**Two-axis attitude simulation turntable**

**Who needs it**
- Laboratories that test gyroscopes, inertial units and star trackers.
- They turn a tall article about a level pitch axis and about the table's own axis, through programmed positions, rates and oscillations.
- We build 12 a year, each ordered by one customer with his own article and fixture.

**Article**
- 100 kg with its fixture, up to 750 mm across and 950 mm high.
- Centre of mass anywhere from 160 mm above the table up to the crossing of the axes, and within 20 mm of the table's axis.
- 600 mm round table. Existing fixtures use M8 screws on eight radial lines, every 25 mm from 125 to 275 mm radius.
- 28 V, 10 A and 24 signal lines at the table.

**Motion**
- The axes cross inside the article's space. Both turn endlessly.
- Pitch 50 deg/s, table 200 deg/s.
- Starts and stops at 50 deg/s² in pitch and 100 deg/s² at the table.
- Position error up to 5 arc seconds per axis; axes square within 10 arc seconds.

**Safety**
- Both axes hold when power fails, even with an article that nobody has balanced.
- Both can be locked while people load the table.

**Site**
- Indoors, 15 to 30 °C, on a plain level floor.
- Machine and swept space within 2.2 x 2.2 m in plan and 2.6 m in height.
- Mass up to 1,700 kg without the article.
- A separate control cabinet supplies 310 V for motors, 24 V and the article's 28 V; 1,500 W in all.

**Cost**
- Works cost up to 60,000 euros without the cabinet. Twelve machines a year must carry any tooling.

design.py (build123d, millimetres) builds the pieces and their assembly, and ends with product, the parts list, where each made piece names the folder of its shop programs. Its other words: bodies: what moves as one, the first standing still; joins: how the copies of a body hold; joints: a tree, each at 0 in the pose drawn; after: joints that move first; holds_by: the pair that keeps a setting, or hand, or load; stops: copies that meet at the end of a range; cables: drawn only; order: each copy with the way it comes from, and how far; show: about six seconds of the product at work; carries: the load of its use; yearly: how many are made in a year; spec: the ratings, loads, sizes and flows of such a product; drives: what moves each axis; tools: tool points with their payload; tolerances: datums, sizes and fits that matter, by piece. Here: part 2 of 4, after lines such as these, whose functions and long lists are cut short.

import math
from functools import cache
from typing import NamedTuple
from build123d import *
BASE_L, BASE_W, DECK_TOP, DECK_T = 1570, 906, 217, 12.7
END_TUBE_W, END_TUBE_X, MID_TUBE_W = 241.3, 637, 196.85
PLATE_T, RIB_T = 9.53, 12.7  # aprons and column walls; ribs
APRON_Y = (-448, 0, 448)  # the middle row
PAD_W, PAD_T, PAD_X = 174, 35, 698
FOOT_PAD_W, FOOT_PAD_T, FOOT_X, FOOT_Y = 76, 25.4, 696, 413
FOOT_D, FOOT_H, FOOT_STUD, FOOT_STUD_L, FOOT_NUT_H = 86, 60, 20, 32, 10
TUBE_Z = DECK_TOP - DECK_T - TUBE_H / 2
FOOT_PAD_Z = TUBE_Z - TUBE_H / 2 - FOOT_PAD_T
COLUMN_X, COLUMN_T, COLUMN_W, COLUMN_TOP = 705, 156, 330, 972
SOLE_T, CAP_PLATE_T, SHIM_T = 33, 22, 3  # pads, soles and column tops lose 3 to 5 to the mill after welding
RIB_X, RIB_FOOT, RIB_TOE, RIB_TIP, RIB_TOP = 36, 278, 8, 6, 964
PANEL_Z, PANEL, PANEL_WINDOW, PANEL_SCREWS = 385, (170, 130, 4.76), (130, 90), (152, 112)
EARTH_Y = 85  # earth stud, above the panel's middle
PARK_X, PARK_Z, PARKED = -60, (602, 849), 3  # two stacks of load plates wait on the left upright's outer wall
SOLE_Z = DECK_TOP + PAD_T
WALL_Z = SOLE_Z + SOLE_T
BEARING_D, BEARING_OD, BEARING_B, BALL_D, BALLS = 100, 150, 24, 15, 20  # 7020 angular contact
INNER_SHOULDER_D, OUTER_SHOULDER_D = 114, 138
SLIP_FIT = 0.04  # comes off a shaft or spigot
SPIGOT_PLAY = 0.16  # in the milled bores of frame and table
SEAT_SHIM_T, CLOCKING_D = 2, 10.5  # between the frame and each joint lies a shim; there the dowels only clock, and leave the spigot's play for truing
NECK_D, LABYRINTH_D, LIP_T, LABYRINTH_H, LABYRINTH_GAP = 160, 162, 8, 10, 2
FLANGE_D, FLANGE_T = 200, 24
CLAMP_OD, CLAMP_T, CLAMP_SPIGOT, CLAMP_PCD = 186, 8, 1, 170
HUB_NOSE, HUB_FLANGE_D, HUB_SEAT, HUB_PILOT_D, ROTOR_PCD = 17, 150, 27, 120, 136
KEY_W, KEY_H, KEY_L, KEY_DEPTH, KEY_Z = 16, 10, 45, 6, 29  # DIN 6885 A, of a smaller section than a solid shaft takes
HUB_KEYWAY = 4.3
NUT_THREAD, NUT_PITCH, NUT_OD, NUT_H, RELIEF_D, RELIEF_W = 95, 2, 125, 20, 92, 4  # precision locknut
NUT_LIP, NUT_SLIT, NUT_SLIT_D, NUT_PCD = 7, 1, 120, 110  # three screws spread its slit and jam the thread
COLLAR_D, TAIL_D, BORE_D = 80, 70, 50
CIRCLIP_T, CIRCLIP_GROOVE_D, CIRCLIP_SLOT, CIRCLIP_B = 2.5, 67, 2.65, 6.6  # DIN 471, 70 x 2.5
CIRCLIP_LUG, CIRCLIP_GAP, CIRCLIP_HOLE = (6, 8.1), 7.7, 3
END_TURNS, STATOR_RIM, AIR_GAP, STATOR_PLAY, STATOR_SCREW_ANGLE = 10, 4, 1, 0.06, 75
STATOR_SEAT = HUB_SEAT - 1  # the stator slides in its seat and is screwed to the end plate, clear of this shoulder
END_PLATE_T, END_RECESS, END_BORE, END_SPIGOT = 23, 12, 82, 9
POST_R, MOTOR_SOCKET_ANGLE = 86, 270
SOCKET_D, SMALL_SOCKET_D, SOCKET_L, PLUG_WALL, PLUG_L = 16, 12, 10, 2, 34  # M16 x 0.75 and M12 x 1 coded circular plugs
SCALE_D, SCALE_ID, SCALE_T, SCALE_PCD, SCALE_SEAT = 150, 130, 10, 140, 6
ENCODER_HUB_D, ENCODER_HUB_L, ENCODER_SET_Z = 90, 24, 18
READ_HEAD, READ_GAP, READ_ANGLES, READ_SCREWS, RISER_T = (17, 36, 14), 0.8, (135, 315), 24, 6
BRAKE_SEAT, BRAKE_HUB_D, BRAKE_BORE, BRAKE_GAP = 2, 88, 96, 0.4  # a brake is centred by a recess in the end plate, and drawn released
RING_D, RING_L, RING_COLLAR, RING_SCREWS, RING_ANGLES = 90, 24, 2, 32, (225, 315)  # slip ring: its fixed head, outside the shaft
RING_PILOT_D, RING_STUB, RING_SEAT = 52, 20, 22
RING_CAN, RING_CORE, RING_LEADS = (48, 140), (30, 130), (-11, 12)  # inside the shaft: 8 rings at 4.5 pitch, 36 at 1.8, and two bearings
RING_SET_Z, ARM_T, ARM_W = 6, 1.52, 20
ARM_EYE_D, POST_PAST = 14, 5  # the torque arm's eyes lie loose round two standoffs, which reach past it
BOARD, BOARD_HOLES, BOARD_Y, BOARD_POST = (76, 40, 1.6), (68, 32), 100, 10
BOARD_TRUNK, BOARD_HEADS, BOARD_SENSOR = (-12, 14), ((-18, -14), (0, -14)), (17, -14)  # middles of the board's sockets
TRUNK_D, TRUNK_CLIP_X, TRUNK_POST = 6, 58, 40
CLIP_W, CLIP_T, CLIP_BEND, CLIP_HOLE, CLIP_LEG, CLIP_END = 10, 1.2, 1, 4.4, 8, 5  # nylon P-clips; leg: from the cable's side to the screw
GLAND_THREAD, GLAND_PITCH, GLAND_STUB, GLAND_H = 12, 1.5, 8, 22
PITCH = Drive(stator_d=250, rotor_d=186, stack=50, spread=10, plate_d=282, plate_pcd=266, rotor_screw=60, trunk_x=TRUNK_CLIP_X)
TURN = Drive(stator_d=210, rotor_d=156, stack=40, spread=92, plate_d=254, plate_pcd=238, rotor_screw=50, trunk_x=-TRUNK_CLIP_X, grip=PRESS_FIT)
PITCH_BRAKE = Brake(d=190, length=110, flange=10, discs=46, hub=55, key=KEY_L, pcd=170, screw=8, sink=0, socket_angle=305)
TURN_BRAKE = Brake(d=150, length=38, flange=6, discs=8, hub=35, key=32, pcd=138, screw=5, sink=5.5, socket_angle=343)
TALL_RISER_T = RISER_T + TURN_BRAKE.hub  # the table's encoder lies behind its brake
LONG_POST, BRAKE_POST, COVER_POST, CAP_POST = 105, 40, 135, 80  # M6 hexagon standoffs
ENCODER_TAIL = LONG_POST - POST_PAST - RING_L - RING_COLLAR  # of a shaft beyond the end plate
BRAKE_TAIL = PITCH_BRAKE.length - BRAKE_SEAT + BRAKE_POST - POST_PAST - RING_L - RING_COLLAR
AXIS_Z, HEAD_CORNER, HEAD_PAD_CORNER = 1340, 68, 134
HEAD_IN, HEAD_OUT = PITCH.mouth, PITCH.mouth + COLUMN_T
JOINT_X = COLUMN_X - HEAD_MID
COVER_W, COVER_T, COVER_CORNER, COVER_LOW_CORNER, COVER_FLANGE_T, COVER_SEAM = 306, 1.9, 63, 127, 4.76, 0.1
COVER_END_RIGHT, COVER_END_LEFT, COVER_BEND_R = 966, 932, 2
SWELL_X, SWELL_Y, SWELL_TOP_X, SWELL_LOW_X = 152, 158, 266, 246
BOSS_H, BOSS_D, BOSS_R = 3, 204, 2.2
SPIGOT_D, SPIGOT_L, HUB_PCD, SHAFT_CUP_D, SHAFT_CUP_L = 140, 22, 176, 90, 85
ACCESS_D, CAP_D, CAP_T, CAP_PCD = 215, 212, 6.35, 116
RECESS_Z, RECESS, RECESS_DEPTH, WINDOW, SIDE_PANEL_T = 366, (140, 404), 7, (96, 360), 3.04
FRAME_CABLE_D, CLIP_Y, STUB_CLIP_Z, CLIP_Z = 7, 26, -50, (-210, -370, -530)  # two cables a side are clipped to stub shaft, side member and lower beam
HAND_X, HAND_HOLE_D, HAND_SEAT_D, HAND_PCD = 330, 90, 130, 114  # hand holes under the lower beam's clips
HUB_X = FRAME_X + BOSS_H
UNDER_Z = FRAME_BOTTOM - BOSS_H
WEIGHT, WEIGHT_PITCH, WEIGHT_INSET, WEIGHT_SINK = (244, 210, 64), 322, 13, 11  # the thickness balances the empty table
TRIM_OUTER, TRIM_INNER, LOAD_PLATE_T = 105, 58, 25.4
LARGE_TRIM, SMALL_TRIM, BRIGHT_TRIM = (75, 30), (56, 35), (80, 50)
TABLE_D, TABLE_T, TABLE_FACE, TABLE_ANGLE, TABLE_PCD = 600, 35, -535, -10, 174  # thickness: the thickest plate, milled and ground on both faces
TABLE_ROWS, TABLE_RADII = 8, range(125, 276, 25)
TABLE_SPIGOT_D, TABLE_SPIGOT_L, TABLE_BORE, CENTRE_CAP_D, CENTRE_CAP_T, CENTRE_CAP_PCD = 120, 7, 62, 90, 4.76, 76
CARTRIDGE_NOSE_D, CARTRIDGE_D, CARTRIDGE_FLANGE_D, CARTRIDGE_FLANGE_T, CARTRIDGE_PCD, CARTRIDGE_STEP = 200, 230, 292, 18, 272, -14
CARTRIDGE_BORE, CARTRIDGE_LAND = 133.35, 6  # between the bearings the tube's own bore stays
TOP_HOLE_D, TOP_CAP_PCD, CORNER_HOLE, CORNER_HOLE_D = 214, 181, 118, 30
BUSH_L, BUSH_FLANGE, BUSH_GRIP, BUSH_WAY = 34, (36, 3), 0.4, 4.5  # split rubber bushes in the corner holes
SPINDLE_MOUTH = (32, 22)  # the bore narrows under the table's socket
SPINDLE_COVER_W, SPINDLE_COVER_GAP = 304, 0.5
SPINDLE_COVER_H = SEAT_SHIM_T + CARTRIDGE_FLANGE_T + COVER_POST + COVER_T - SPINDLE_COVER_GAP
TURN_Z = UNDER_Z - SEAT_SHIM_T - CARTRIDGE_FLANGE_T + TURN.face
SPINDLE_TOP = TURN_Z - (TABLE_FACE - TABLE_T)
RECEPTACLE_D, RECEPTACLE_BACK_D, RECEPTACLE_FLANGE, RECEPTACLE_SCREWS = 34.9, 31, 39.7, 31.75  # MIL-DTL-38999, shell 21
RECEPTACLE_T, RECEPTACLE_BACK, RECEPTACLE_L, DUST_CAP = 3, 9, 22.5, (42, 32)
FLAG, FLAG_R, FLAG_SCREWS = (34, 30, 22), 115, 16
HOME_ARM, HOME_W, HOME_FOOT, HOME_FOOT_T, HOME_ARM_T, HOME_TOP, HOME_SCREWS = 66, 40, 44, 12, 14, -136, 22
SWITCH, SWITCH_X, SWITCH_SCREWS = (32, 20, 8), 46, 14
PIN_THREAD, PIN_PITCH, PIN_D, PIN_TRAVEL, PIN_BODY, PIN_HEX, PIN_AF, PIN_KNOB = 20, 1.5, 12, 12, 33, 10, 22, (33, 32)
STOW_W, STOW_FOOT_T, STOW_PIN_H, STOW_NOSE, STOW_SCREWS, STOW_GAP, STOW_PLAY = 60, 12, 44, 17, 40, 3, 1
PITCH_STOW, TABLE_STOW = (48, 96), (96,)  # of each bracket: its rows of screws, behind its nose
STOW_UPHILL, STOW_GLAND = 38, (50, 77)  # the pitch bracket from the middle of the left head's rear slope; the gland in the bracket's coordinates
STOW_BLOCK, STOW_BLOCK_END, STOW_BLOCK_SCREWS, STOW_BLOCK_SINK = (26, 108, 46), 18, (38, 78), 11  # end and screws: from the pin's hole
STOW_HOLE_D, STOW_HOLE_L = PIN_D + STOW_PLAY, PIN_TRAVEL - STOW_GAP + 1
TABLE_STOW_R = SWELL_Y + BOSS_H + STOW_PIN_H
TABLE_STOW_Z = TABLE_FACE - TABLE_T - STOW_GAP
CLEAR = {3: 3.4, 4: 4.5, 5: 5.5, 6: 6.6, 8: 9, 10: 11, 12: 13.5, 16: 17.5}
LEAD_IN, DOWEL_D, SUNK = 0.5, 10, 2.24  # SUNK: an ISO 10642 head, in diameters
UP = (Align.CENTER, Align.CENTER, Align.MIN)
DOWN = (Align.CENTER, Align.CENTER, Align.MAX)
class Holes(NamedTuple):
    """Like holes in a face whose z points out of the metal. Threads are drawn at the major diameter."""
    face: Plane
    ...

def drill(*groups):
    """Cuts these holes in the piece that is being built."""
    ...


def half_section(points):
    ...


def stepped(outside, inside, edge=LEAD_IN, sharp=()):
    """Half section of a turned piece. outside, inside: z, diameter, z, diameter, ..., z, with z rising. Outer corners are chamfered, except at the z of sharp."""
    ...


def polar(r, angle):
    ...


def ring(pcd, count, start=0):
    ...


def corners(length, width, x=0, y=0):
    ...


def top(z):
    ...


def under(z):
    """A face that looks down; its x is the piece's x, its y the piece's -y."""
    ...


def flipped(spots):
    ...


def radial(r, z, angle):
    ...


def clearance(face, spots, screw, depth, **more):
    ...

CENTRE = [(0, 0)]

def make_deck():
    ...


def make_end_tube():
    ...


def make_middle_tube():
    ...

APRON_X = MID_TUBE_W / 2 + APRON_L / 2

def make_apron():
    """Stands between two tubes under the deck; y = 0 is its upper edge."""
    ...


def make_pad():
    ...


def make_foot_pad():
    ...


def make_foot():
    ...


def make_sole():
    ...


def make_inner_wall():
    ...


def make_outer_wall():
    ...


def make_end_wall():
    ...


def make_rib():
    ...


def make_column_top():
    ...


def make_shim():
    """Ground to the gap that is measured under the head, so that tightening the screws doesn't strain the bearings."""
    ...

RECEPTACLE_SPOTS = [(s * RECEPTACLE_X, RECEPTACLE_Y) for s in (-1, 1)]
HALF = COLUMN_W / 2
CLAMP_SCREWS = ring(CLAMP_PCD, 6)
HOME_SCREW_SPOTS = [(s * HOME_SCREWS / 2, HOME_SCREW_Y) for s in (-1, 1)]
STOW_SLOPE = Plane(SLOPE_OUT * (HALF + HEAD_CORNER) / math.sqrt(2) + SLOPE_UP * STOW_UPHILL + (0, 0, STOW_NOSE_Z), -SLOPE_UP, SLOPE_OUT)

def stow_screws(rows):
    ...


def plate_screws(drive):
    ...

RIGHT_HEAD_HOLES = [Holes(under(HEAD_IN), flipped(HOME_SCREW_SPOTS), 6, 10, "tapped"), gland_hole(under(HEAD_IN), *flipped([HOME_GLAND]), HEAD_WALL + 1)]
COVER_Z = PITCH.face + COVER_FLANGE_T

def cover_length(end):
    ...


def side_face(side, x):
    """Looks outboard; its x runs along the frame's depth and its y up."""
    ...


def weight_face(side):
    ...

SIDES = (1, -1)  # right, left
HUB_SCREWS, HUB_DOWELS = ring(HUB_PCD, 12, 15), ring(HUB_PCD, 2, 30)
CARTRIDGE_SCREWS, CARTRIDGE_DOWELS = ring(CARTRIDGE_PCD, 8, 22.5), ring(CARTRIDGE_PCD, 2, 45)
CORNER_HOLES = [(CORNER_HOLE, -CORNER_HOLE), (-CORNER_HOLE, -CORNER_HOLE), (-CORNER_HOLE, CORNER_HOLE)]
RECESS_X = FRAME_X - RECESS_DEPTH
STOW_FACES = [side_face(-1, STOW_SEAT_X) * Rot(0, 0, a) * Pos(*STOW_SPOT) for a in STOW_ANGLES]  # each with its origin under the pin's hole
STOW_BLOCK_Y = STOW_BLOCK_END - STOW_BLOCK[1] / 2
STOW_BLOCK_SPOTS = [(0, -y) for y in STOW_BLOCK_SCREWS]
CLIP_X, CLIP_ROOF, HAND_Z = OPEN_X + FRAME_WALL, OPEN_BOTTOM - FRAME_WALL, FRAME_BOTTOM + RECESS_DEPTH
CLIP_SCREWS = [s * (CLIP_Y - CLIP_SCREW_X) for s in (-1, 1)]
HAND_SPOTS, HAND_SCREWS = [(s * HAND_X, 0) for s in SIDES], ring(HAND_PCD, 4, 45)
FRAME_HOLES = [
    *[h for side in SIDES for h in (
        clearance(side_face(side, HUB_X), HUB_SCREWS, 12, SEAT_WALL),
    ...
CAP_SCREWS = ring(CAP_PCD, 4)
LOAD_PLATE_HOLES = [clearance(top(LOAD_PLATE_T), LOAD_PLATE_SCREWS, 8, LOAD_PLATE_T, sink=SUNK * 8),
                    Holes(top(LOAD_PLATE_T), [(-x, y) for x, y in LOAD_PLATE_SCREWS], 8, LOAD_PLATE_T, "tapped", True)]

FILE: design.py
# A load plate is screwed to two of a counterweight's four threads, and takes the trim weights or, turned end for end, the next plate
def make_load_plate():
    with BuildPart() as plate:
        with BuildSketch():
            RectangleRounded(*WEIGHT[:2], 6)
        extrude(amount=LOAD_PLATE_T)
        drill(*LOAD_PLATE_HOLES)
    return plate.part


TRIM_SEAT, TRIM_EDGE = (14, 9), 1


def trim_section(size, seat=True):
    d, h = size
    r, bore, floor = d / 2, CLEAR[8] / 2, h - TRIM_SEAT[1]
    inside = [(TRIM_SEAT[0] / 2, h), (TRIM_SEAT[0] / 2, floor), (bore, floor)] if seat else [(bore, h)]
    return [(r - TRIM_EDGE, 0), (r, TRIM_EDGE), (r, h - TRIM_EDGE), (r - TRIM_EDGE, h), *inside, (bore, 0)]


def turned(points, *holes):
    with BuildPart() as piece:
        revolve(half_section(points), Axis.Z)
        drill(*holes)
    return piece.part


def make_large_trim_weight():
    return turned(trim_section(LARGE_TRIM, seat=False))


def make_small_trim_weight():
    return turned(trim_section(SMALL_TRIM))


def make_bright_trim_weight():
    return turned(trim_section(BRIGHT_TRIM))


# ================================================================ shafts and what they carry
def shaft_steps(drive):
    """From the neck to the end: bearing seat, hub seat, relief, locknut thread, collar and tail."""
    relief = drive.stack_end - 2
    return [NECK_D, drive.shoulder - LIP_T - LABYRINTH_GAP, INNER_SHOULDER_D, drive.shoulder, drive.journal_d, -1, BEARING_D - SLIP_FIT, relief, RELIEF_D, relief + RELIEF_W,
            NUT_THREAD, drive.stack_end + NUT_H, COLLAR_D, drive.collar_end, TAIL_D - SLIP_FIT]


def bore_steps(end):
    return [BORE_D, end - RING_SEAT, RING_PILOT_D, end]


STUB_FACE = HUB_X + SEAT_SHIM_T - JOINT_X
STUB_START = STUB_FACE - SPIGOT_L
CIRCLIP_Z = PITCH.collar_end + PITCH_BRAKE.hub


def stub_section(tail, grooved=False):
    end, walls = PITCH.deck + tail, (CIRCLIP_Z, CIRCLIP_Z + CIRCLIP_SLOT) if grooved else ()
    groove = [walls[0], CIRCLIP_GROOVE_D, walls[1], TAIL_D - SLIP_FIT] if grooved else []
    return stepped([STUB_START, SPIGOT_D - SPIGOT_PLAY, STUB_FACE, FLANGE_D, STUB_FACE + FLANGE_T, *shaft_steps(PITCH), *groove, end],
                   [STUB_START, SHAFT_CUP_D, STUB_START + SHAFT_CUP_L, *bore_steps(end)], 1, sharp=walls)


def ring_set_holes(end):
    return [Holes(radial(TAIL_D / 2, end - RING_SET_Z, a), CENTRE, 6, (TAIL_D - RING_PILOT_D) / 2 + 0.5, "tapped", True) for a in (120, 240)]


STUB_CLIP_SPOTS = flipped([(x, STUB_CLIP_Z) for x in CLIP_SCREWS])
STUB_HOLES = [Holes(under(STUB_FACE), flipped(HUB_SCREWS), 12, FLANGE_T, "tapped", True), Holes(under(STUB_FACE), flipped(HUB_DOWELS), DOWEL_D, 15, "reamed"),
              Holes(under(STUB_START), CAP_SCREWS, 6, 12, "tapped"), Holes(under(STUB_START), STUB_CLIP_SPOTS, 4, 10, "tapped")]
FRAME_EARTH_ANGLE = 45
FRAME_EARTH_HOLE = Holes(under(STUB_START), [polar(CAP_PCD / 2, FRAME_EARTH_ANGLE)], 5, 10, "tapped")


ROTOR_KEY = (BEARING_D, KEY_Z, KEY_L)  # the shaft's diameter, the key's middle and its length
PITCH_BRAKE_KEY, TURN_BRAKE_KEY = ((TAIL_D, drive.collar_end + brake.hub / 2, brake.key) for drive, brake in ((PITCH, PITCH_BRAKE), (TURN, TURN_BRAKE)))


def key_seat(key):
    return radial(key[0] / 2 - KEY_DEPTH, key[1], 0)


def shaft(section, keys, *holes):
    with BuildPart() as piece:
        revolve(half_section(section), Axis.Z)
        for key in keys:
            with BuildSketch(key_seat(key)):
                SlotOverall(key[2], KEY_W)
            extrude(amount=KEY_H, mode=Mode.SUBTRACT)
        drill(*holes)
    return piece.part


def make_right_stub_shaft():
    return shaft(stub_section(BRAKE_TAIL, grooved=True), (ROTOR_KEY, PITCH_BRAKE_KEY), *STUB_HOLES, FRAME_EARTH_HOLE, *ring_set_holes(PITCH.deck + BRAKE_TAIL))


def make_left_stub_shaft():
    return shaft(stub_section(ENCODER_TAIL), (ROTOR_KEY,), *STUB_HOLES, *ring_set_holes(PITCH.deck + ENCODER_TAIL))


SPINDLE_START, SPINDLE_END = SPINDLE_TOP - TABLE_SPIGOT_L, TURN.deck + ENCODER_TAIL
SPINDLE_STEP = SPINDLE_START + SPINDLE_MOUTH[1]
SPINDLE_SECTION = stepped([SPINDLE_START, TABLE_SPIGOT_D - SPIGOT_PLAY, SPINDLE_TOP, FLANGE_D, SPINDLE_TOP + FLANGE_T, *shaft_steps(TURN), SPINDLE_END],
                          [SPINDLE_START, SPINDLE_MOUTH[0], SPINDLE_STEP, *bore_steps(SPINDLE_END)], 1, sharp=(SPINDLE_STEP,))
TABLE_SCREWS, TABLE_DOWELS = ring(TABLE_PCD, 8), ring(TABLE_PCD, 2, 22.5)
SOCKET_SCREWS = corners(RECEPTACLE_SCREWS, RECEPTACLE_SCREWS)
SPINDLE_HOLES = [Holes(under(SPINDLE_TOP), TABLE_SCREWS, 10, FLANGE_T, "tapped", True), Holes(under(SPINDLE_TOP), TABLE_DOWELS, DOWEL_D, 15, "reamed"),
                 Holes(under(SPINDLE_START), SOCKET_SCREWS, 3, 6, "tapped")]


def make_spindle():
    return shaft(SPINDLE_SECTION, (ROTOR_KEY, TURN_BRAKE_KEY), *SPINDLE_HOLES, *ring_set_holes(SPINDLE_END))


def spacer_section(bore, d, length):
    return stepped([0, d, length], [0, bore, length])


# The preload is ground into the bearings' faces. Each inner spacer is ground to the measured length of the outer spacer, or of the cartridge's land.
PITCH_INNER_SPACER = spacer_section(BEARING_D + 0.1, INNER_SHOULDER_D, PITCH.spread)
PITCH_OUTER_SPACER = spacer_section(OUTER_SHOULDER_D, BEARING_OD - 0.1, PITCH.spread)
TABLE_SPACER = spacer_section(BEARING_D + 0.1, INNER_SHOULDER_D, TURN.spread)


def make_inner_spacer():
    return turned(PITCH_INNER_SPACER)


def make_outer_spacer():
    return turned(PITCH_OUTER_SPACER)


def make_spindle_spacer():
    return turned(TABLE_SPACER)


CLAMP_SECTION = stepped([-CLAMP_SPIGOT, BEARING_OD - 0.1, 0, CLAMP_OD, CLAMP_T], [-CLAMP_SPIGOT, OUTER_SHOULDER_D, CLAMP_T], 0.3)
CLAMP_HOLES = [clearance(top(CLAMP_T), CLAMP_SCREWS, 6, CLAMP_T)]


def make_clamp_ring():
    """Its spigot, ground to measure, clamps the outer rings. In the left head it lies the other way round, and that pair floats."""
    return turned(CLAMP_SECTION, *CLAMP_HOLES)


ROTOR_SCREWS = ring(ROTOR_PCD, 6, 30)
ROTOR_HUB_HOLES = [Holes(top(HUB_SEAT), ROTOR_SCREWS, 5, HUB_SEAT - HUB_NOSE, "tapped", True)]


def rotor_hub_section(drive):
    return stepped([0, INNER_SHOULDER_D, HUB_NOSE, HUB_FLANGE_D, HUB_SEAT, HUB_PILOT_D - SLIP_FIT, drive.stack_end], [0, BEARING_D, drive.stack_end])


def rotor_hub(drive):
    with BuildPart() as hub:
        revolve(half_section(rotor_hub_section(drive)), Axis.Z)
        Box(BEARING_D / 2 + HUB_KEYWAY, KEY_W, drive.stack_end, align=(Align.MIN, Align.CENTER, Align.MIN), mode=Mode.SUBTRACT)
        drill(*ROTOR_HUB_HOLES)
    return hub.part


def make_pitch_rotor_hub():
    return rotor_hub(PITCH)


def make_table_rotor_hub():
    return rotor_hub(TURN)


POSTS = ring(2 * POST_R, 2)
READ_R = SCALE_D / 2 + READ_GAP + READ_HEAD[0] / 2
READ_PLACES = [Rot(0, 0, a) * Pos(READ_R, 0, 0) for a in READ_ANGLES]
READ_SPOTS = [(0, s * READ_SCREWS / 2) for s in (-1, 1)]
BOARD_POSTS = corners(*BOARD_HOLES, y=BOARD_Y)
TRUNK_Y = BOARD_Y + BOARD_TRUNK[1]
TRUNK_POST_Y = TRUNK_Y - TRUNK_D / 2 - CLIP_LEG


def stator_screws(drive):
    return ring(2 * drive.socket_r, 4, STATOR_SCREW_ANGLE)


def end_plate_section(drive, brake=None):
    """Its spigot centres it, and the floor of its recess carries the stator; z = 0 lies on the housing."""
    seat = [END_PLATE_T - BRAKE_SEAT, brake.d] if brake else []
    return stepped([-END_SPIGOT, drive.stator_d - 0.1, 0, drive.plate_d, END_PLATE_T], [-END_SPIGOT, drive.room_d, END_RECESS, END_BORE, *seat, END_PLATE_T])


def end_plate_holes(drive, brake=None, encoder=True):
    face, web = top(END_PLATE_T), END_PLATE_T - END_RECESS
    holes = [clearance(face, plate_screws(drive), 6, END_PLATE_T), clearance(face, stator_screws(drive), 6, web, sink=SUNK * 6),
             Holes(face, ring(drive.plate_pcd, 2), 6, END_PLATE_T, "tapped", True),  # two of its screws jack it off here, and the stator with it
             Holes(face, [polar(drive.socket_r, MOTOR_SOCKET_ANGLE)], SOCKET_D + 2, web, through=True)]
    if brake:
        holes += [Holes(top(END_PLATE_T - BRAKE_SEAT), brake.screws, brake.screw, web - BRAKE_SEAT, "tapped", True)]
    if encoder:
        readers = [tuple((at * Pos(*p)).position)[:2] for at in READ_PLACES for p in READ_SPOTS]
        holes += [Holes(face, POSTS, 6, web, "tapped", True), Holes(face, readers + BOARD_POSTS, 3, 7, "tapped"), Holes(face, [(drive.trunk_x, TRUNK_POST_Y)], 4, END_PLATE_T, "tapped", True)]
    return holes


def make_brake_end_plate():
    return turned(end_plate_section(PITCH, PITCH_BRAKE), *end_plate_holes(PITCH, PITCH_BRAKE, encoder=False))


def make_encoder_end_plate():
    return turned(end_plate_section(PITCH), *end_plate_holes(PITCH))


def make_table_end_plate():
    return turned(end_plate_section(TURN, TURN_BRAKE), *end_plate_holes(TURN, TURN_BRAKE))


SCALE_SCREWS = ring(SCALE_PCD, 6)
ENCODER_HUB_SECTION = stepped([0, SCALE_D - 2, SCALE_SEAT, SCALE_ID - SLIP_FIT, 2 * SCALE_SEAT, ENCODER_HUB_D, ENCODER_HUB_L], [0, TAIL_D, ENCODER_HUB_L])
ENCODER_SET_HOLES = [Holes(radial(ENCODER_HUB_D / 2, ENCODER_SET_Z, a), CENTRE, 6, (ENCODER_HUB_D - TAIL_D) / 2 + 0.5, "tapped", True) for a in (30, 150)]
ENCODER_HUB_HOLES = [Holes(top(SCALE_SEAT), SCALE_SCREWS, 3, SCALE_SEAT, "tapped", True)]


def make_encoder_hub():
    return turned(ENCODER_HUB_SECTION, *ENCODER_HUB_HOLES, *ENCODER_SET_HOLES)


def riser(height):
    with BuildPart() as block:
        Box(*READ_HEAD[:2], height, align=UP)
        drill(clearance(top(height), READ_SPOTS, 3, height))
    return block.part


def make_riser():
    return riser(RISER_T)


def make_tall_riser():
    return riser(TALL_RISER_T)


RING_SCREW_SPOTS = ring(2 * RING_SCREWS, 2, 90)


def make_torque_arm():
    """Screwed to the slip ring's body only: it stops that from turning, and follows the shaft's run-out and float with no load on the ring's bearings."""
    with BuildPart() as arm:
        with BuildSketch() as outline:
            SlotCenterToCenter(2 * POST_R, ARM_W)
            SlotCenterToCenter(2 * RING_SCREWS, ARM_W, rotation=90)
            fillet([v for v in outline.vertices() if max(abs(v.X), abs(v.Y)) < ARM_W], ARM_W / 2)
        extrude(amount=ARM_T)
        drill(Holes(top(ARM_T), POSTS, ARM_EYE_D, ARM_T, through=True), clearance(top(ARM_T), RING_SCREW_SPOTS, 4, ARM_T))
    return arm.part


def make_junction_board():
    with BuildPart() as board:
        with BuildSketch():
            Rectangle(*BOARD[:2])
            with Locations(*corners(*BOARD_HOLES)):
                Circle(1.6, mode=Mode.SUBTRACT)
        extrude(amount=BOARD[2])
    return board.part


# ================================================================ table axis
CARTRIDGE_SEAT = TURN.face - CARTRIDGE_FLANGE_T
CARTRIDGE_SECTION = stepped([TURN.shoulder, CARTRIDGE_NOSE_D, CARTRIDGE_STEP, CARTRIDGE_D - SPIGOT_PLAY, CARTRIDGE_SEAT, CARTRIDGE_FLANGE_D, TURN.face],
                            [TURN.shoulder, TURN.seat_d, TURN.shoulder + BEARING_B, OUTER_SHOULDER_D, TURN.shoulder + BEARING_B + CARTRIDGE_LAND, CARTRIDGE_BORE,
                             -BEARING_B, TURN.seat_d, CLAMP_SPIGOT, TURN.room_d, STATOR_SEAT, TURN.stator_d, TURN.face], 1, sharp=(-BEARING_B,))
TOP_CAP_SCREWS, COVER_POSTS = ring(TOP_CAP_PCD, 6), ring(CARTRIDGE_PCD, 4)
CARTRIDGE_HOLES = [Holes(top(CLAMP_SPIGOT), CLAMP_SCREWS, 6, 11, "tapped"), Holes(top(TURN.face), plate_screws(TURN), 6, CARTRIDGE_FLANGE_T, "tapped", True),
                   clearance(top(TURN.face), CARTRIDGE_SCREWS, 10, CARTRIDGE_FLANGE_T), Holes(top(TURN.face), COVER_POSTS, 6, 11.5, "tapped"),
                   Holes(under(CARTRIDGE_SEAT), flipped(CARTRIDGE_DOWELS), DOWEL_D, 11, "reamed"), Holes(under(TURN.shoulder), TOP_CAP_SCREWS, 6, 11, "tapped")]


def make_cartridge():
    return turned(CARTRIDGE_SECTION, *CARTRIDGE_HOLES)


TOP_CAP_H = LIP_T + LABYRINTH_H
TOP_CAP_SECTION = stepped([0, CARTRIDGE_NOSE_D, TOP_CAP_H], [0, OUTER_SHOULDER_D, LIP_T, LABYRINTH_D, TOP_CAP_H])
TOP_CAP_HOLES = [clearance(top(TOP_CAP_H), TOP_CAP_SCREWS, 6, TOP_CAP_H, sink=SUNK * 6)]


def make_labyrinth_cap():
    return turned(TOP_CAP_SECTION, *TOP_CAP_HOLES)


TABLE_SINK, TABLE_EDGE = 11, 1
CENTRE_CAP_SCREWS = ring(CENTRE_CAP_PCD, 2)
TABLE_HOLES = [clearance(top(TABLE_T), TABLE_SCREWS, 10, TABLE_T, seat=(17.5, TABLE_SINK)),
               Holes(top(TABLE_T), [polar(r, 360 * k / TABLE_ROWS) for k in range(TABLE_ROWS) for r in TABLE_RADII], 8, 16, "tapped"),
               Holes(top(TABLE_T - CENTRE_CAP_T), CENTRE_CAP_SCREWS, 4, 7, "tapped"),
               Holes(under(0), flipped(TABLE_DOWELS), CLOCKING_D, 16, sink=CLOCKING_D + 2 * LEAD_IN),  # the spigot centres, the dowels only clock
               Holes(under(0), ring(2 * TABLE_STOW_R, 4), STOW_HOLE_D, STOW_HOLE_L, sink=STOW_HOLE_D + 2 * LEAD_IN)]


def make_table():
    recess, step = TABLE_SPIGOT_L + 1, TABLE_T - CENTRE_CAP_T
    with BuildPart() as table:
        Cylinder(TABLE_D / 2, TABLE_T, align=UP)
        Cylinder(TABLE_SPIGOT_D / 2, recess, align=UP, mode=Mode.SUBTRACT)
        rims = table.edges().filter_by(GeomType.CIRCLE).group_by(Axis.Z)
        chamfer(rims[0] + rims[-1], TABLE_EDGE)
        Cylinder(TABLE_BORE / 2, TABLE_T, align=UP, mode=Mode.SUBTRACT)
        with Locations((0, 0, step)):
            Cylinder(CENTRE_CAP_D / 2, CENTRE_CAP_T, align=UP, mode=Mode.SUBTRACT)
        drill(*TABLE_HOLES)
    return table.part


CENTRE_CAP_HOLES = [clearance(top(CENTRE_CAP_T), CENTRE_CAP_SCREWS, 4, CENTRE_CAP_T, sink=SUNK * 4),
                    Holes(top(CENTRE_CAP_T), ring(CENTRE_CAP_PCD, 2, 90), 4, CENTRE_CAP_T, "tapped", True)]  # its own screws jack it out here, and give a grip


def make_centre_cap():
    """Closes the test article's socket when it isn't used."""
    with BuildPart() as cap:
        Cylinder(CENTRE_CAP_D / 2 - 0.3, CENTRE_CAP_T, align=UP)
        drill(*CENTRE_CAP_HOLES)
    return cap.part


def spindle_cover_profile(inset):
    with BuildSketch() as profile:
        with Locations((0, inset)):
            Rectangle(SPINDLE_COVER_W - 2 * inset, SPINDLE_COVER_H - inset, align=(Align.CENTER, Align.MIN))
        fillet(profile.vertices().group_by(Axis.Y)[0], COVER_BEND_R + COVER_T - inset)
    return profile.sketch


def make_spindle_cover():
    """Floor, front and back in one fold."""
    outside, inside = spindle_cover_profile(0), spindle_cover_profile(COVER_T)
    with BuildPart() as cover:
        with BuildSketch(Plane.YZ):
            add(outside)
            add(inside, mode=Mode.SUBTRACT)
        extrude(amount=SPINDLE_COVER_W / 2 - COVER_T, both=True)
        drill(clearance(top(COVER_T), COVER_POSTS, 6, COVER_T))
    return cover.part


def make_spindle_cover_side():
    with BuildPart() as side:
        extrude(spindle_cover_profile(0), COVER_T)
    return side.part


# ================================================================ home switch and stow pins
FLAG_SINK = 6
FLAG_HOLES = [clearance(top(FLAG[0]), [(s * FLAG_SCREWS / 2, 0) for s in (-1, 1)], 5, FLAG[0], seat=(9.5, FLAG_SINK + 3))]


def make_home_flag():
    with BuildPart() as flag:
        Box(FLAG[1], FLAG[2], FLAG[0], align=UP)
        drill(*FLAG_HOLES)
    return flag.part


def angle_block(width, foot, foot_t, post_t, height):
    """An angle with its seat on z = 0, its post at y = 0 and its foot toward +y."""
    with BuildSketch(Plane.YZ.offset(-width / 2)) as profile:
        Polygon((0, 0), (foot, 0), (foot, foot_t), (post_t, foot_t), (post_t, height), (0, height), align=None)
    return profile.sketch


HOME_POST_FACE = Plane((0, HOME_ARM_T, SWITCH_X), (0, 0, 1), (0, 1, 0))
HOME_BRACKET_HOLES = [clearance(top(HOME_FOOT_T), [(x, y - HOME_TOP + HOME_ARM_T) for x, y in HOME_SCREW_SPOTS], 6, HOME_FOOT_T),
                      Holes(HOME_POST_FACE, [(-8, s * SWITCH_SCREWS / 2) for s in (-1, 1)], 3, 7, "tapped")]


def make_home_bracket():
    with BuildPart() as bracket:
        extrude(angle_block(HOME_W, HOME_FOOT, HOME_FOOT_T, HOME_ARM_T, HOME_ARM), HOME_W)
        drill(*HOME_BRACKET_HOLES)
    return bracket.part


def stow_size(stow):
    return STOW_W, stow[-1] + 11, STOW_FOOT_T, PIN_BODY, STOW_PIN_H + STOW_NOSE


def stow_holes(stow):
    return [clearance(top(STOW_FOOT_T), stow_screws(stow), 8, STOW_FOOT_T),
            Holes(Plane((0, PIN_BODY, STOW_PIN_H), (0, 0, 1), (0, 1, 0)), CENTRE, PIN_THREAD, PIN_BODY, "tapped", True, fine=PIN_PITCH)]


def stow_bracket(stow):
    with BuildPart() as bracket:
        extrude(angle_block(*stow_size(stow)), STOW_W)
        drill(*stow_holes(stow))
    return bracket.part

def make_pitch_stow_bracket():
    return stow_bracket(PITCH_STOW)


def make_table_stow_bracket():
    return stow_bracket(TABLE_STOW)


STOW_BLOCK_HOLES = [Holes(top(STOW_BLOCK[2]), STOW_BLOCK_SPOTS, 10.5, STOW_BLOCK[2], through=True, seat=(17.5, STOW_BLOCK_SINK)),
                    Holes(top(STOW_BLOCK[2]), CENTRE, STOW_HOLE_D, STOW_HOLE_L, sink=STOW_HOLE_D + 2 * LEAD_IN)]


def make_stow_block():
    """Takes the pitch stow pin with 0.14 degrees of play each way, so it needs no setting; z is the pin's axis."""
    with BuildPart() as block:
        with Locations((0, STOW_BLOCK_Y)):
            Box(*STOW_BLOCK, align=UP)
        drill(*STOW_BLOCK_HOLES)
    return block.part


# ================================================================ bought: screws and other standard parts
CAP_HEAD = {3: (5.5, 2.5), 4: (7, 3), 5: (8.5, 4), 6: (10, 5), 8: (13, 6), 10: (16, 8), 12: (18, 10), 16: (24, 14)}  # head, key
BUTTON_HEAD = {3: (5.7, 1.65, 2), 4: (7.6, 2.2, 2.5), 5: (9.5, 2.75, 3), 6: (10.5, 3.3, 4), 8: (14, 4.4, 5)}  # head, height, key


def socket_screw(head, d, length, key, key_depth):
    tip = min(0.12 * d, 0.6)
    with BuildPart() as screw:
        revolve(half_section([(0, -length), (d / 2 - tip, -length), (d / 2, tip - length), *head, (0, head[-1][1])]), Axis.Z)
        with BuildSketch(top(head[-1][1])):
            RegularPolygon(key / 2, 6, major_radius=False)
        extrude(amount=-key_depth, mode=Mode.SUBTRACT)
    return screw.part


@cache
def make_cap_screw(d, length):
    r, key = CAP_HEAD[d][0] / 2, CAP_HEAD[d][1]
    return socket_screw([(d / 2, 0), (r, 0), (r, 0.9 * d), (r - 0.1 * d, d)], d, length, key, 0.55 * d)


@cache
def make_button_screw(d, length):
    head, h, key = BUTTON_HEAD[d]
    return socket_screw([(d / 2, 0), (head / 2, 0), (head / 2, 0.15 * h), (0.42 * head, 0.6 * h), (0.62 * key, h)], d, length, key, 0.6 * h)


@cache
def make_sunk_screw(d, length):
    return socket_screw([(d / 2, -0.62 * d), (SUNK / 2 * d, 0)], d, length, BUTTON_HEAD[d][2], 0.4 * d)


def make_set_screw(d, length):
    return socket_screw([(d / 2, 0)], d, length, d / 2, 0.65 * d)


def make_dowel(length):
    return turned(stepped([0, DOWEL_D, length], [0, 0, length], 1))


def make_nut(d, flats, height):
    with BuildPart() as nut:
        with BuildSketch():
            RegularPolygon(flats / 2, 6, major_radius=False)
            Circle(d / 2, mode=Mode.SUBTRACT)
        extrude(amount=height)
    return nut.part


STANDOFF = {3: (5.5, 6, 7), 4: (7, 8, 10), 6: (10, 10, 12)}  # flats, stud, depth of thread


def make_standoff(d, length):
    flats, stud, depth = STANDOFF[d]
    with BuildPart() as standoff:
        with BuildSketch():
            RegularPolygon(flats / 2, 6, major_radius=False)
        extrude(amount=length)
        Cylinder(d / 2, stud, align=DOWN)
        with Locations((0, 0, length)):
            Cylinder(d / 2, depth, align=DOWN, mode=Mode.SUBTRACT)
    return standoff.part


def make_key(length):
    with BuildPart() as key:
        with BuildSketch():
            SlotOverall(length, KEY_W)
        extrude(amount=KEY_H)
    return key.part


NUT_HOLES = Holes(top(NUT_H), ring(NUT_PCD, 3, 45), 6, NUT_LIP, "tapped", True)


def make_locknut():
    slit = NUT_H - NUT_LIP - NUT_SLIT, NUT_H - NUT_LIP
    with BuildPart() as nut:
        revolve(half_section(stepped([0, NUT_OD, NUT_H], [0, NUT_THREAD, slit[0], NUT_SLIT_D, slit[1], NUT_THREAD, NUT_H], 1, sharp=slit)), Axis.Z)
        with PolarLocations(NUT_OD / 2, 4):
            Box(8, 10, NUT_H, align=UP, mode=Mode.SUBTRACT)
        drill(NUT_HOLES)
    return nut.part


def make_circlip():
    inner, across = CIRCLIP_GROOVE_D / 2, (CIRCLIP_GAP + CIRCLIP_LUG[0]) / 2
    outer = inner + CIRCLIP_LUG[1]
    with BuildPart() as clip:
        with BuildSketch() as flat:
            with Locations((0, 0.2 * CIRCLIP_B)):
                Circle(inner + 0.8 * CIRCLIP_B)
            with GridLocations(2 * across, 0, 2, 1):
                Rectangle(CIRCLIP_LUG[0], 2 * outer, align=(Align.CENTER, Align.MAX))
            Circle(outer, mode=Mode.INTERSECT)
            Circle(inner, mode=Mode.SUBTRACT)
            Rectangle(CIRCLIP_GAP, 2 * outer, align=(Align.CENTER, Align.MAX), mode=Mode.SUBTRACT)
            fillet(flat.vertices(), 1)
            with Locations(*[(s * across, -math.sqrt((outer - CIRCLIP_HOLE) ** 2 - across ** 2)) for s in (-1, 1)]):
                Circle(CIRCLIP_HOLE / 2, mode=Mode.SUBTRACT)
        extrude(amount=CIRCLIP_T)
    return clip.part


BALL_CIRCLE = (BEARING_D + BEARING_OD) / 2


def bearing_ring(bore, d, relieved=False):
    with BuildSketch(Plane.XZ) as section:
        Polygon(*stepped([0, d, BEARING_B], [0, bore, BEARING_B], 1), align=None)
        with Locations((BALL_CIRCLE / 2, BEARING_B / 2)):
            Circle(BALL_D / 2 + (0.03 if relieved else -0.1), mode=Mode.SUBTRACT)
            if relieved:
                Rectangle(BALL_D - 1, BEARING_B, align=(Align.CENTER, Align.MIN), mode=Mode.SUBTRACT)
    return section.sketch


def make_bearing_outer_ring():
    """Its full shoulder, the back, is at z = 0."""
    with BuildPart() as outer:
        revolve(bearing_ring(BALL_CIRCLE + 9, BEARING_OD, relieved=True), Axis.Z)
    return outer.part


def make_bearing_inner_ring():
    """With its balls and cage."""
    with BuildPart() as inner:
        revolve(bearing_ring(BEARING_D, BALL_CIRCLE - 9), Axis.Z)
        with Locations((0, 0, BEARING_B / 2)):
            with PolarLocations(BALL_CIRCLE / 2, BALLS, 9):
                Sphere(BALL_D / 2)
        revolve(half_section(corners(3, BALL_D + 4, BALL_CIRCLE / 2, BEARING_B / 2)), Axis.Z)
    return inner.part


# ================================================================ bought: motors, brakes, encoders, slip rings, connectors
def socket(mouth, d):
    """Adds a plug's socket to the unit that is being built."""
    with Locations(mouth):
        Cylinder(d / 2, SOCKET_L + 4, align=DOWN)


def stator_holes(drive):
    return Holes(top(drive.face + END_RECESS), stator_screws(drive), 6, 12, "tapped")


def make_stator(drive):
    """Stack, potted end turns, the tapped end ring, and the socket for phases, earth and thermistor."""
    bore, end = drive.rotor_d + 2 * AIR_GAP, drive.face + END_RECESS
    turns = (drive.room_d - 4, bore + 4)
    with BuildPart() as stator:
        revolve(half_section(stepped([HUB_NOSE, turns[0], HUB_SEAT, drive.stator_d - STATOR_PLAY, drive.stack_end, turns[0], end],
                                     [HUB_NOSE, turns[1], HUB_SEAT, bore, drive.stack_end, turns[1], end], 1)), Axis.Z)
        with Locations((*polar(drive.socket_r, MOTOR_SOCKET_ANGLE), drive.face)):
            Cylinder(SOCKET_D / 2, END_PLATE_T + 2 + SOCKET_L, align=UP)
        drill(stator_holes(drive))
    return stator.part


def make_rotor(drive):
    """Steel yoke with its magnets."""
    with BuildPart() as rotor:
        revolve(half_section(stepped([HUB_SEAT, drive.rotor_d, drive.stack_end], [HUB_SEAT, HUB_PILOT_D, drive.stack_end])), Axis.Z)
        with Locations((0, 0, HUB_SEAT)):
            with PolarLocations(drive.rotor_d / 2, 32):
                Box(7, 2, drive.stack, align=UP, mode=Mode.SUBTRACT)
        drill(clearance(top(drive.stack_end), ROTOR_SCREWS, 5, drive.stack))
    return rotor.part


BRAKE_POST_HOLES = Holes(top(PITCH_BRAKE.length), POSTS, 6, 12, "tapped")


def make_brake_body(brake, *holes):
    """Friction flange, sleeves, armature and coil body; z = 0 lies in the end plate's recess."""
    with BuildPart() as body:
        for low, high in ((0, brake.flange), (brake.coil_z, brake.length)):
            revolve(half_section(stepped([low, brake.d - 0.1, high], [low, BRAKE_BORE, high])), Axis.Z)
        with Locations(*[(x, y, brake.flange) for x, y in brake.screws]):
            Cylinder(brake.screw - 1, brake.discs, align=UP)
        socket(brake.socket, SMALL_SOCKET_D)
        drill(clearance(top(brake.length), brake.screws, brake.screw, brake.length, seat=(CAP_HEAD[brake.screw][0] + 1, brake.sink) if brake.sink else None), *holes)
    return body.part


def make_brake_disc(brake):
    """The hub with its pack of discs."""
    low, d = BRAKE_SEAT + PITCH.collar_end - PITCH.deck, brake.pcd - 2 * brake.screw - 4
    with BuildPart() as disc:
        revolve(half_section(stepped([low, BRAKE_HUB_D, brake.flange + BRAKE_GAP / 2, d, brake.coil_z - BRAKE_GAP / 2, BRAKE_HUB_D, low + brake.hub], [low, TAIL_D, low + brake.hub], 0.3)), Axis.Z)
        Box(TAIL_D / 2 + HUB_KEYWAY, KEY_W, 2 * brake.length, align=(Align.MIN, Align.CENTER, Align.MIN), mode=Mode.SUBTRACT)
    return disc.part


def make_encoder_scale():
    return turned(stepped([0, SCALE_D, SCALE_T], [0, SCALE_ID, SCALE_T]), clearance(top(SCALE_T), SCALE_SCREWS, 3, SCALE_T))


def make_read_head():
    with BuildPart() as head:
        Box(*READ_HEAD, align=UP)
        chamfer(head.edges().filter_by(Axis.Z), 1.5)
        drill(clearance(top(READ_HEAD[2]), READ_SPOTS, 3, READ_HEAD[2]))
    return head.part


RING_SOCKETS = (SOCKET_D, SMALL_SOCKET_D)
BODY_MOUTHS = [Location(radial(RING_D / 2 + 2 + SOCKET_L, RING_COLLAR + RING_L / 2, a)) for a in RING_ANGLES]
ROTOR_MOUTHS = [Location(under(-RING_CAN[1] - 2 - SOCKET_L)) * Pos(x, 0) for x in RING_LEADS]
RING_HOLES = Holes(top(RING_COLLAR + RING_L), RING_SCREW_SPOTS, 4, 8, "tapped")


def make_slip_ring_rotor():
    """The can with the brushes; z = 0 lies on the shaft's end, and its sockets look into the bore."""
    end = RING_COLLAR - 0.5
    with BuildPart() as rotor:
        revolve(half_section(stepped([-RING_CAN[1], RING_CAN[0], -RING_STUB, RING_PILOT_D - SLIP_FIT, 0, TAIL_D - 5, end], [-RING_CAN[1], 0, -RING_CORE[1] - 0.5, RING_CORE[0], end])), Axis.Z)
        for mouth, d in zip(ROTOR_MOUTHS, RING_SOCKETS):
            socket(mouth, d)
    return rotor.part


def make_slip_ring_body():
    """The head with the core that carries the rings."""
    end = RING_COLLAR + RING_L
    with BuildPart() as body:
        revolve(half_section(stepped([-RING_CORE[1], RING_CORE[0] - 0.06, RING_COLLAR, RING_D, end], [-RING_CORE[1], 0, end], 1)), Axis.Z)
        for mouth, d in zip(BODY_MOUTHS, RING_SOCKETS):
            socket(mouth, d)
        drill(RING_HOLES)
    return body.part


def make_plug(d):
    """z = 0 is the floor of its coupling nut; the cable leaves at +z."""
    end, nut = PLUG_L - SOCKET_L, d + 2 * PLUG_WALL
    return turned(stepped([-SOCKET_L, nut, 4, nut - 3, end], [-SOCKET_L, d, 0, 0, end]))


def make_receptacle():
    """Square flange receptacle; z = 0 lies on the panel. The table's socket has the same outside"""
    with BuildPart() as shell:
        with BuildSketch():
            RectangleRounded(RECEPTACLE_FLANGE, RECEPTACLE_FLANGE, 4)
        extrude(amount=RECEPTACLE_T)
        revolve(half_section(stepped([-RECEPTACLE_BACK, RECEPTACLE_BACK_D, 0, RECEPTACLE_D, RECEPTACLE_L],
                                     [-RECEPTACLE_BACK, RECEPTACLE_BACK_D - 4, 1 - RECEPTACLE_BACK, 0, RECEPTACLE_L - 8, RECEPTACLE_D - 4, RECEPTACLE_L])), Axis.Z)
        with BuildSketch(top(-RECEPTACLE_BACK)):  # contacts
            with Locations(*CENTRE, *ring(11, 6), *ring(20, 12)):
                Circle(0.8)
        extrude(amount=RECEPTACLE_BACK + RECEPTACLE_L - 2)
        drill(clearance(top(RECEPTACLE_T), SOCKET_SCREWS, 3, RECEPTACLE_T))
    return shell.part


def make_dust_cap():
    """z = 0 lies on the receptacle's mouth."""
    low, d = -12, DUST_CAP[0]
    return turned(stepped([low, d - 4, 2, d, low + DUST_CAP[1]], [low, RECEPTACLE_D, 0, 0, low + DUST_CAP[1]], 2))


def make_home_switch():
    with BuildPart() as switch:
        Box(*SWITCH, align=UP)
        drill(clearance(top(SWITCH[2]), HOME_BRACKET_HOLES[1].spots, 3, SWITCH[2], seat=(6, 3)))
    return switch.part


def make_stow_pin_body():
    """z = 0 is the underside of the hexagon, which holds the position switch."""
    with BuildPart() as body:
        Cylinder(PIN_THREAD / 2, PIN_BODY, align=DOWN)
        with BuildSketch():
            RegularPolygon(PIN_AF / 2, 6, major_radius=False)
        extrude(amount=PIN_HEX)
        Cylinder(PIN_D / 2, 4 * PIN_BODY, mode=Mode.SUBTRACT)
    return body.part


def make_stow_pin():
    """Drawn back, in its rest position."""
    knob = PIN_HEX + PIN_TRAVEL
    return turned(stepped([-PIN_BODY, PIN_D - SLIP_FIT, knob, PIN_KNOB[0] - 12, knob + 18, PIN_KNOB[0], knob + PIN_KNOB[1]], [-PIN_BODY, 0, knob + PIN_KNOB[1]], 1))


LUG_T, LOCK_WASHER = 0.8, (5.4, 9.2, 1.2)  # DIN 127 B M5


def make_lock_washer():
    with BuildPart() as washer:
        with BuildSketch():
            Circle(LOCK_WASHER[1] / 2)
            Circle(LOCK_WASHER[0] / 2, mode=Mode.SUBTRACT)
        extrude(amount=LOCK_WASHER[2])
        with Locations(Location((LOCK_WASHER[1] / 2, 0, LOCK_WASHER[2] / 2), (30, 0, 0))):
            Box(LOCK_WASHER[1] / 2, 0.3, 4 * LOCK_WASHER[2], mode=Mode.SUBTRACT)
    return washer.part


def make_ring_terminal():
    with BuildPart() as terminal:
        with BuildSketch():
            Circle(4.75)
            Rectangle(10, 4, align=(Align.MIN, Align.CENTER))
            Circle(2.65, mode=Mode.SUBTRACT)
        extrude(amount=LUG_T)
        with Locations(Plane((8, 0, 2.8), z_dir=(1, 0, 0))):
            Cylinder(2.5, 10, align=UP)
    return terminal.part


CLIP_LEGS = 2 * CLIP_T + 0.2


def make_clip(d):
    """Closed round a cable that runs along y; the screw is at +x."""
    r, bend, screw = (d + CLIP_T) / 2, CLIP_BEND + CLIP_T / 2, d / 2 + CLIP_LEG
    centre, upper, end = d / 2 + CLIP_T, CLIP_LEGS - CLIP_T / 2, screw + CLIP_END
    fall = math.degrees(math.asin((centre - upper - bend) / (r + bend)))
    knee = polar(r + bend, fall)[0]
    with BuildPart() as clip:
        with BuildLine(Plane.XZ) as band:
            Line((end, CLIP_T / 2), (0, CLIP_T / 2))
            CenterArc((0, centre), r, -90, -270 - fall)
            CenterArc((knee, upper + bend), bend, 180 - fall, 90 + fall)
            Line((knee, upper), (end, upper))
        with BuildSketch(Plane((end, 0, CLIP_T / 2), (0, 1, 0), (-1, 0, 0))):
            Rectangle(CLIP_W, CLIP_T)
        sweep(path=band.line)
        with Locations((screw, 0)):
            Cylinder(CLIP_HOLE / 2, 4 * CLIP_LEGS, mode=Mode.SUBTRACT)
    return clip.part


def make_cable_bush():
    """z = 0 is the underside of its flange. It opens along a slit to take two cables, and grips them when it is pushed into its hole."""
    with BuildPart() as bush:
        revolve(half_section(stepped([-BUSH_L, CORNER_HOLE_D + BUSH_GRIP, 0, BUSH_FLANGE[0], BUSH_FLANGE[1]], [-BUSH_L, 0, BUSH_FLANGE[1]], 1)), Axis.Z)
        with Locations(*[(s * BUSH_WAY, -s * BUSH_WAY) for s in (-1, 1)]):
            Cylinder(FRAME_CABLE_D / 2, 3 * BUSH_L, mode=Mode.SUBTRACT)
        with Locations(Location((-BUSH_WAY, BUSH_WAY, 0), -45)):
            Box(BUSH_FLANGE[0], 0.3, 3 * BUSH_L, align=(Align.MIN, Align.CENTER, Align.CENTER), mode=Mode.SUBTRACT)
    return bush.part


def make_gland():
    """z = 0 is the underside of its hexagon."""
    with BuildPart() as gland:
        revolve(half_section(stepped([-GLAND_STUB, GLAND_THREAD, 5.5, 16.7, GLAND_H], [-GLAND_STUB, 7, 7, 4.1, GLAND_H], 1.5)), Axis.Z)
        with BuildSketch():
            RegularPolygon(7.5, 6, major_radius=False)
            Circle(GLAND_THREAD / 2 - 1, mode=Mode.SUBTRACT)
        extrude(amount=3.5)
    return gland.part


# ================================================================ places
def frame_of(origin, x, z):
    return Location(Plane(origin, x, z))


TURNED = [Rot(0, 0, 0), Rot(0, 0, 180)]  # right, left
FLIP = Rot(180, 0, 0)
AT_FRAME = Pos(0, 0, AXIS_Z)
RIGHT, LEFT = HEADS = [t * frame_of((JOINT_X, 0, AXIS_Z), (0, 1, 0), (1, 0, 0)) for t in TURNED]
CARTRIDGE = AT_FRAME * Pos(0, 0, TURN_Z) * FLIP
SPINDLE = Rot(0, 0, TABLE_ANGLE) * CARTRIDGE
AT_TABLE = AT_FRAME * Pos(0, 0, TABLE_FACE - TABLE_T) * Rot(0, 0, TABLE_ANGLE)
DRIVES, HOUSINGS, SHAFTS = [PITCH, PITCH, TURN], [RIGHT, LEFT, CARTRIDGE], [RIGHT, LEFT, SPINDLE]
DECKS = [at * Pos(0, 0, d.deck) for at, d in zip(HOUSINGS, DRIVES)]
TAILS = [BRAKE_TAIL, ENCODER_TAIL, ENCODER_TAIL]
RINGS = [at * Pos(0, 0, tail) for at, tail in zip(DECKS, TAILS)]
ARMS = [at * Pos(0, 0, RING_COLLAR + RING_L) for at in RINGS]
RING_ROTORS = [RINGS[0], RINGS[1] * TURNED[1], RINGS[2]]
BRAKES = [at * Pos(0, 0, -BRAKE_SEAT) for at in DECKS[::2]]
LOCKNUTS = [at * Pos(0, 0, d.stack_end) for at, d in zip(SHAFTS, DRIVES)]
ENCODER_HUBS = [LEFT * Pos(0, 0, PITCH.collar_end), SPINDLE * Pos(0, 0, TURN.collar_end + TURN_BRAKE.hub)]
PITCH_READERS, TABLE_READERS = ([at * p for p in READ_PLACES] for at in DECKS[1:])
BEARINGS = [at * p for at, d in zip(HOUSINGS, DRIVES) for p in (Pos(0, 0, d.shoulder + BEARING_B) * FLIP, Pos(0, 0, -BEARING_B))]  # back to back
PANELS = [t * frame_of((COLUMN_X + COLUMN_T / 2, 0, PANEL_Z), (0, 1, 0), (1, 0, 0)) for t in TURNED]
RECEPTACLES = [*[at * Pos(*p, PANEL[2]) for at in PANELS for p in RECEPTACLE_SPOTS], SPINDLE * Location(under(SPINDLE_START))]
EARTHS = [*[at * Pos(0, EARTH_Y, -PLATE_T) * Rot(0, 180, 0) for at in PANELS], RIGHT * FRAME_EARTH_HOLE.places()[0] * Rot(0, 0, FRAME_EARTH_ANGLE + 180)]
WEIGHTS = [AT_FRAME * Location(weight_face(side)) * Pos(k * WEIGHT_PITCH, 0, 0) for side in (-1, 1) for k in (-1, 0, 1)]
STACKED_TRIMS = [at * Pos(s * TRIM_OUTER, 0, WEIGHT[2]) for k, at in enumerate(WEIGHTS) if k % 3 != 1 for s in (-1, 1)]
SINGLE_TRIMS, BRIGHT_TRIMS = ([at * Pos(s * TRIM_INNER, 0, WEIGHT[2]) for at in WEIGHTS[1::3]] for s in (-1, 1))
LOAD_PLATES = [PANELS[1] * Pos(PARK_X, z - PANEL_Z, k * LOAD_PLATE_T) * Rot(0, 0, 90 + 180 * k) for k in range(PARKED) for z in PARK_Z]
HAND_COVERS = [AT_FRAME * Location(under(HAND_Z)) * Pos(*p) for p in HAND_SPOTS]
BUSHES = [AT_FRAME * Location(under(UNDER_Z)) * Pos(*p) * Rot(0, 0, 90 * k) for k, p in enumerate(CORNER_HOLES)]
SIDE_PANELS = [AT_FRAME * Location(side_face(side, RECESS_X)) * Pos(0, s * RECESS_Z, 0) for side in SIDES for s in (1, -1)]
ACCESS_CAPS = [at * Location(under(STUB_START - CAP_POST)) for at in HEADS]
HOME_BRACKET = RIGHT * frame_of((0, HOME_TOP - HOME_ARM_T, HEAD_IN), (-1, 0, 0), (0, 0, -1))
HOME_SWITCH = HOME_BRACKET * Location(HOME_POST_FACE)
AT_FLAG = AT_FRAME * Location(side_face(1, HUB_X)) * Pos(0, -FLAG_R, 0)
STOW_BLOCKS = [AT_FRAME * at for at in STOW_FACES]
STOWS = [LEFT * Location(STOW_SLOPE), AT_FRAME * frame_of((0, SWELL_Y + BOSS_H, TABLE_STOW_Z), (1, 0, 0), (0, 1, 0))]
PINS = [at * stow_holes(s)[1].places()[0] for at, s in zip(STOWS, (PITCH_STOW, TABLE_STOW))]
GLANDS = [RIGHT * RIGHT_HEAD_HOLES[-1].places()[0], STOWS[0] * Pos(*STOW_GLAND), AT_FRAME * FRAME_HOLES[-1].places()[0]]
CLIP_PAIRS = [pair for side, head in zip(SIDES, HEADS) for pair in (
    *[AT_FRAME * Location(side_face(side, CLIP_X)) * Pos(0, z) for z in CLIP_Z],
    AT_FRAME * Location(under(CLIP_ROOF)) * Pos(side * HAND_X, 0) * Rot(0, 0, 90),
    head * Location(under(STUB_START - TRUNK_POST)) * Pos(0, -STUB_CLIP_Z))]
FRAME_CLIPS = [at * t * Pos(-CLIP_Y, 0) for at in CLIP_PAIRS for t in TURNED]
TRUNK_POSTS = [at * Pos(d.trunk_x, TRUNK_POST_Y) for at, d in zip(DECKS[1:], DRIVES[1:])]
TRUNK_CLIPS = [at * Pos(0, TRUNK_Y - TRUNK_POST_Y, TRUNK_POST) * Rot(0, 0, -90) for at in TRUNK_POSTS]
AT_SPINDLE_COVER = AT_FRAME * Pos(0, 0, UNDER_Z - SPINDLE_COVER_GAP - SPINDLE_COVER_H)
MOTOR_PLUGS = [at * Pos(*polar(d.socket_r, MOTOR_SOCKET_ANGLE), 2 + SOCKET_L) for at, d in zip(DECKS, DRIVES)]
BRAKE_PLUGS = [at * b.socket for at, b in zip(BRAKES, (PITCH_BRAKE, TURN_BRAKE))]
LARGE_PLUGS, SMALL_PLUGS = ([[body * BODY_MOUTHS[k], rotor * ROTOR_MOUTHS[k]] for body, rotor in zip(RINGS, RING_ROTORS)] for k in (0, 1))  # of each slip ring
FEET = [Pos(x, y, 0) for x, y in corners(2 * FOOT_X, 2 * FOOT_Y)]
COVERS = list(zip(HEADS, (COVER_END_RIGHT, COVER_END_LEFT)))


def spread(places, spots, z=0):
    return [at * Pos(x, y, z) for at in places for x, y in spots]


def cover_halves(at, end):
    return [at * Pos(0, 0, COVER_Z), at * Pos(0, 0, COVER_Z + cover_length(end)) * Rot(0, 180, 0)]


def each(piece, places):
    return [at * piece for at in places]


if __name__ == "__main__":
    outer_ring, inner_ring = make_bearing_outer_ring(), make_bearing_inner_ring()
    assembly = Compound(children=[
        Pos(0, 0, DECK_TOP - DECK_T) * make_deck(),  # Deck-1
        *each(make_end_tube(), [t * frame_of((END_TUBE_X, 0, TUBE_Z), (1, 0, 0), (0, -1, 0)) for t in TURNED]),  # End tube
        frame_of((0, 0, TUBE_Z), (1, 0, 0), (0, -1, 0)) * make_middle_tube(),  # Middle tube-1
        *each(make_apron(), [frame_of((s * APRON_X, y + PLATE_T / 2, DECK_TOP - DECK_T), (1, 0, 0), (0, -1, 0)) for s in SIDES for y in APRON_Y]),  # Apron
        *each(make_pad(), [t * Pos(PAD_X, 0, DECK_TOP) for t in TURNED]),  # Pad
        *each(make_foot_pad(), spread(FEET, CENTRE, FOOT_PAD_Z)),  # Foot pad
        *each(make_foot(), FEET),  # Foot
        *each(make_nut(FOOT_STUD, 30, FOOT_NUT_H), spread(FEET, CENTRE, FOOT_PAD_Z - FOOT_NUT_H)),  # Foot nut

        *each(make_sole(), [t * Pos(PAD_X, 0, SOLE_Z) for t in TURNED]),  # Sole
        *each(make_inner_wall(), [t * frame_of((COLUMN_X - COLUMN_T / 2, 0, WALL_Z), (0, 1, 0), (1, 0, 0)) for t in TURNED]),  # Inner wall
        *each(make_outer_wall(), [t * frame_of((COLUMN_X + COLUMN_T / 2 - PLATE_T, 0, WALL_Z), (0, 1, 0), (1, 0, 0)) for t in TURNED]),  # Outer wall
        *each(make_end_wall(), [t * Pos(COLUMN_X, 0, WALL_Z) * u * frame_of((0, HALF, 0), (1, 0, 0), (0, -1, 0)) for t in TURNED for u in TURNED]),  # End wall
        *each(make_rib(), [t * Pos(COLUMN_X, 0, WALL_Z) * u * frame_of((s * RIB_X - RIB_T / 2, HALF, 0), (0, 1, 0), (1, 0, 0)) for t in TURNED for u in TURNED for s in SIDES]),  # Rib
        *each(make_column_top(), [t * Pos(COLUMN_X, 0, COLUMN_TOP - CAP_PLATE_T) for t in TURNED]),  # Column top
        *each(make_shim(), [t * Pos(COLUMN_X, 0, COLUMN_TOP) for t in TURNED]),  # Shim
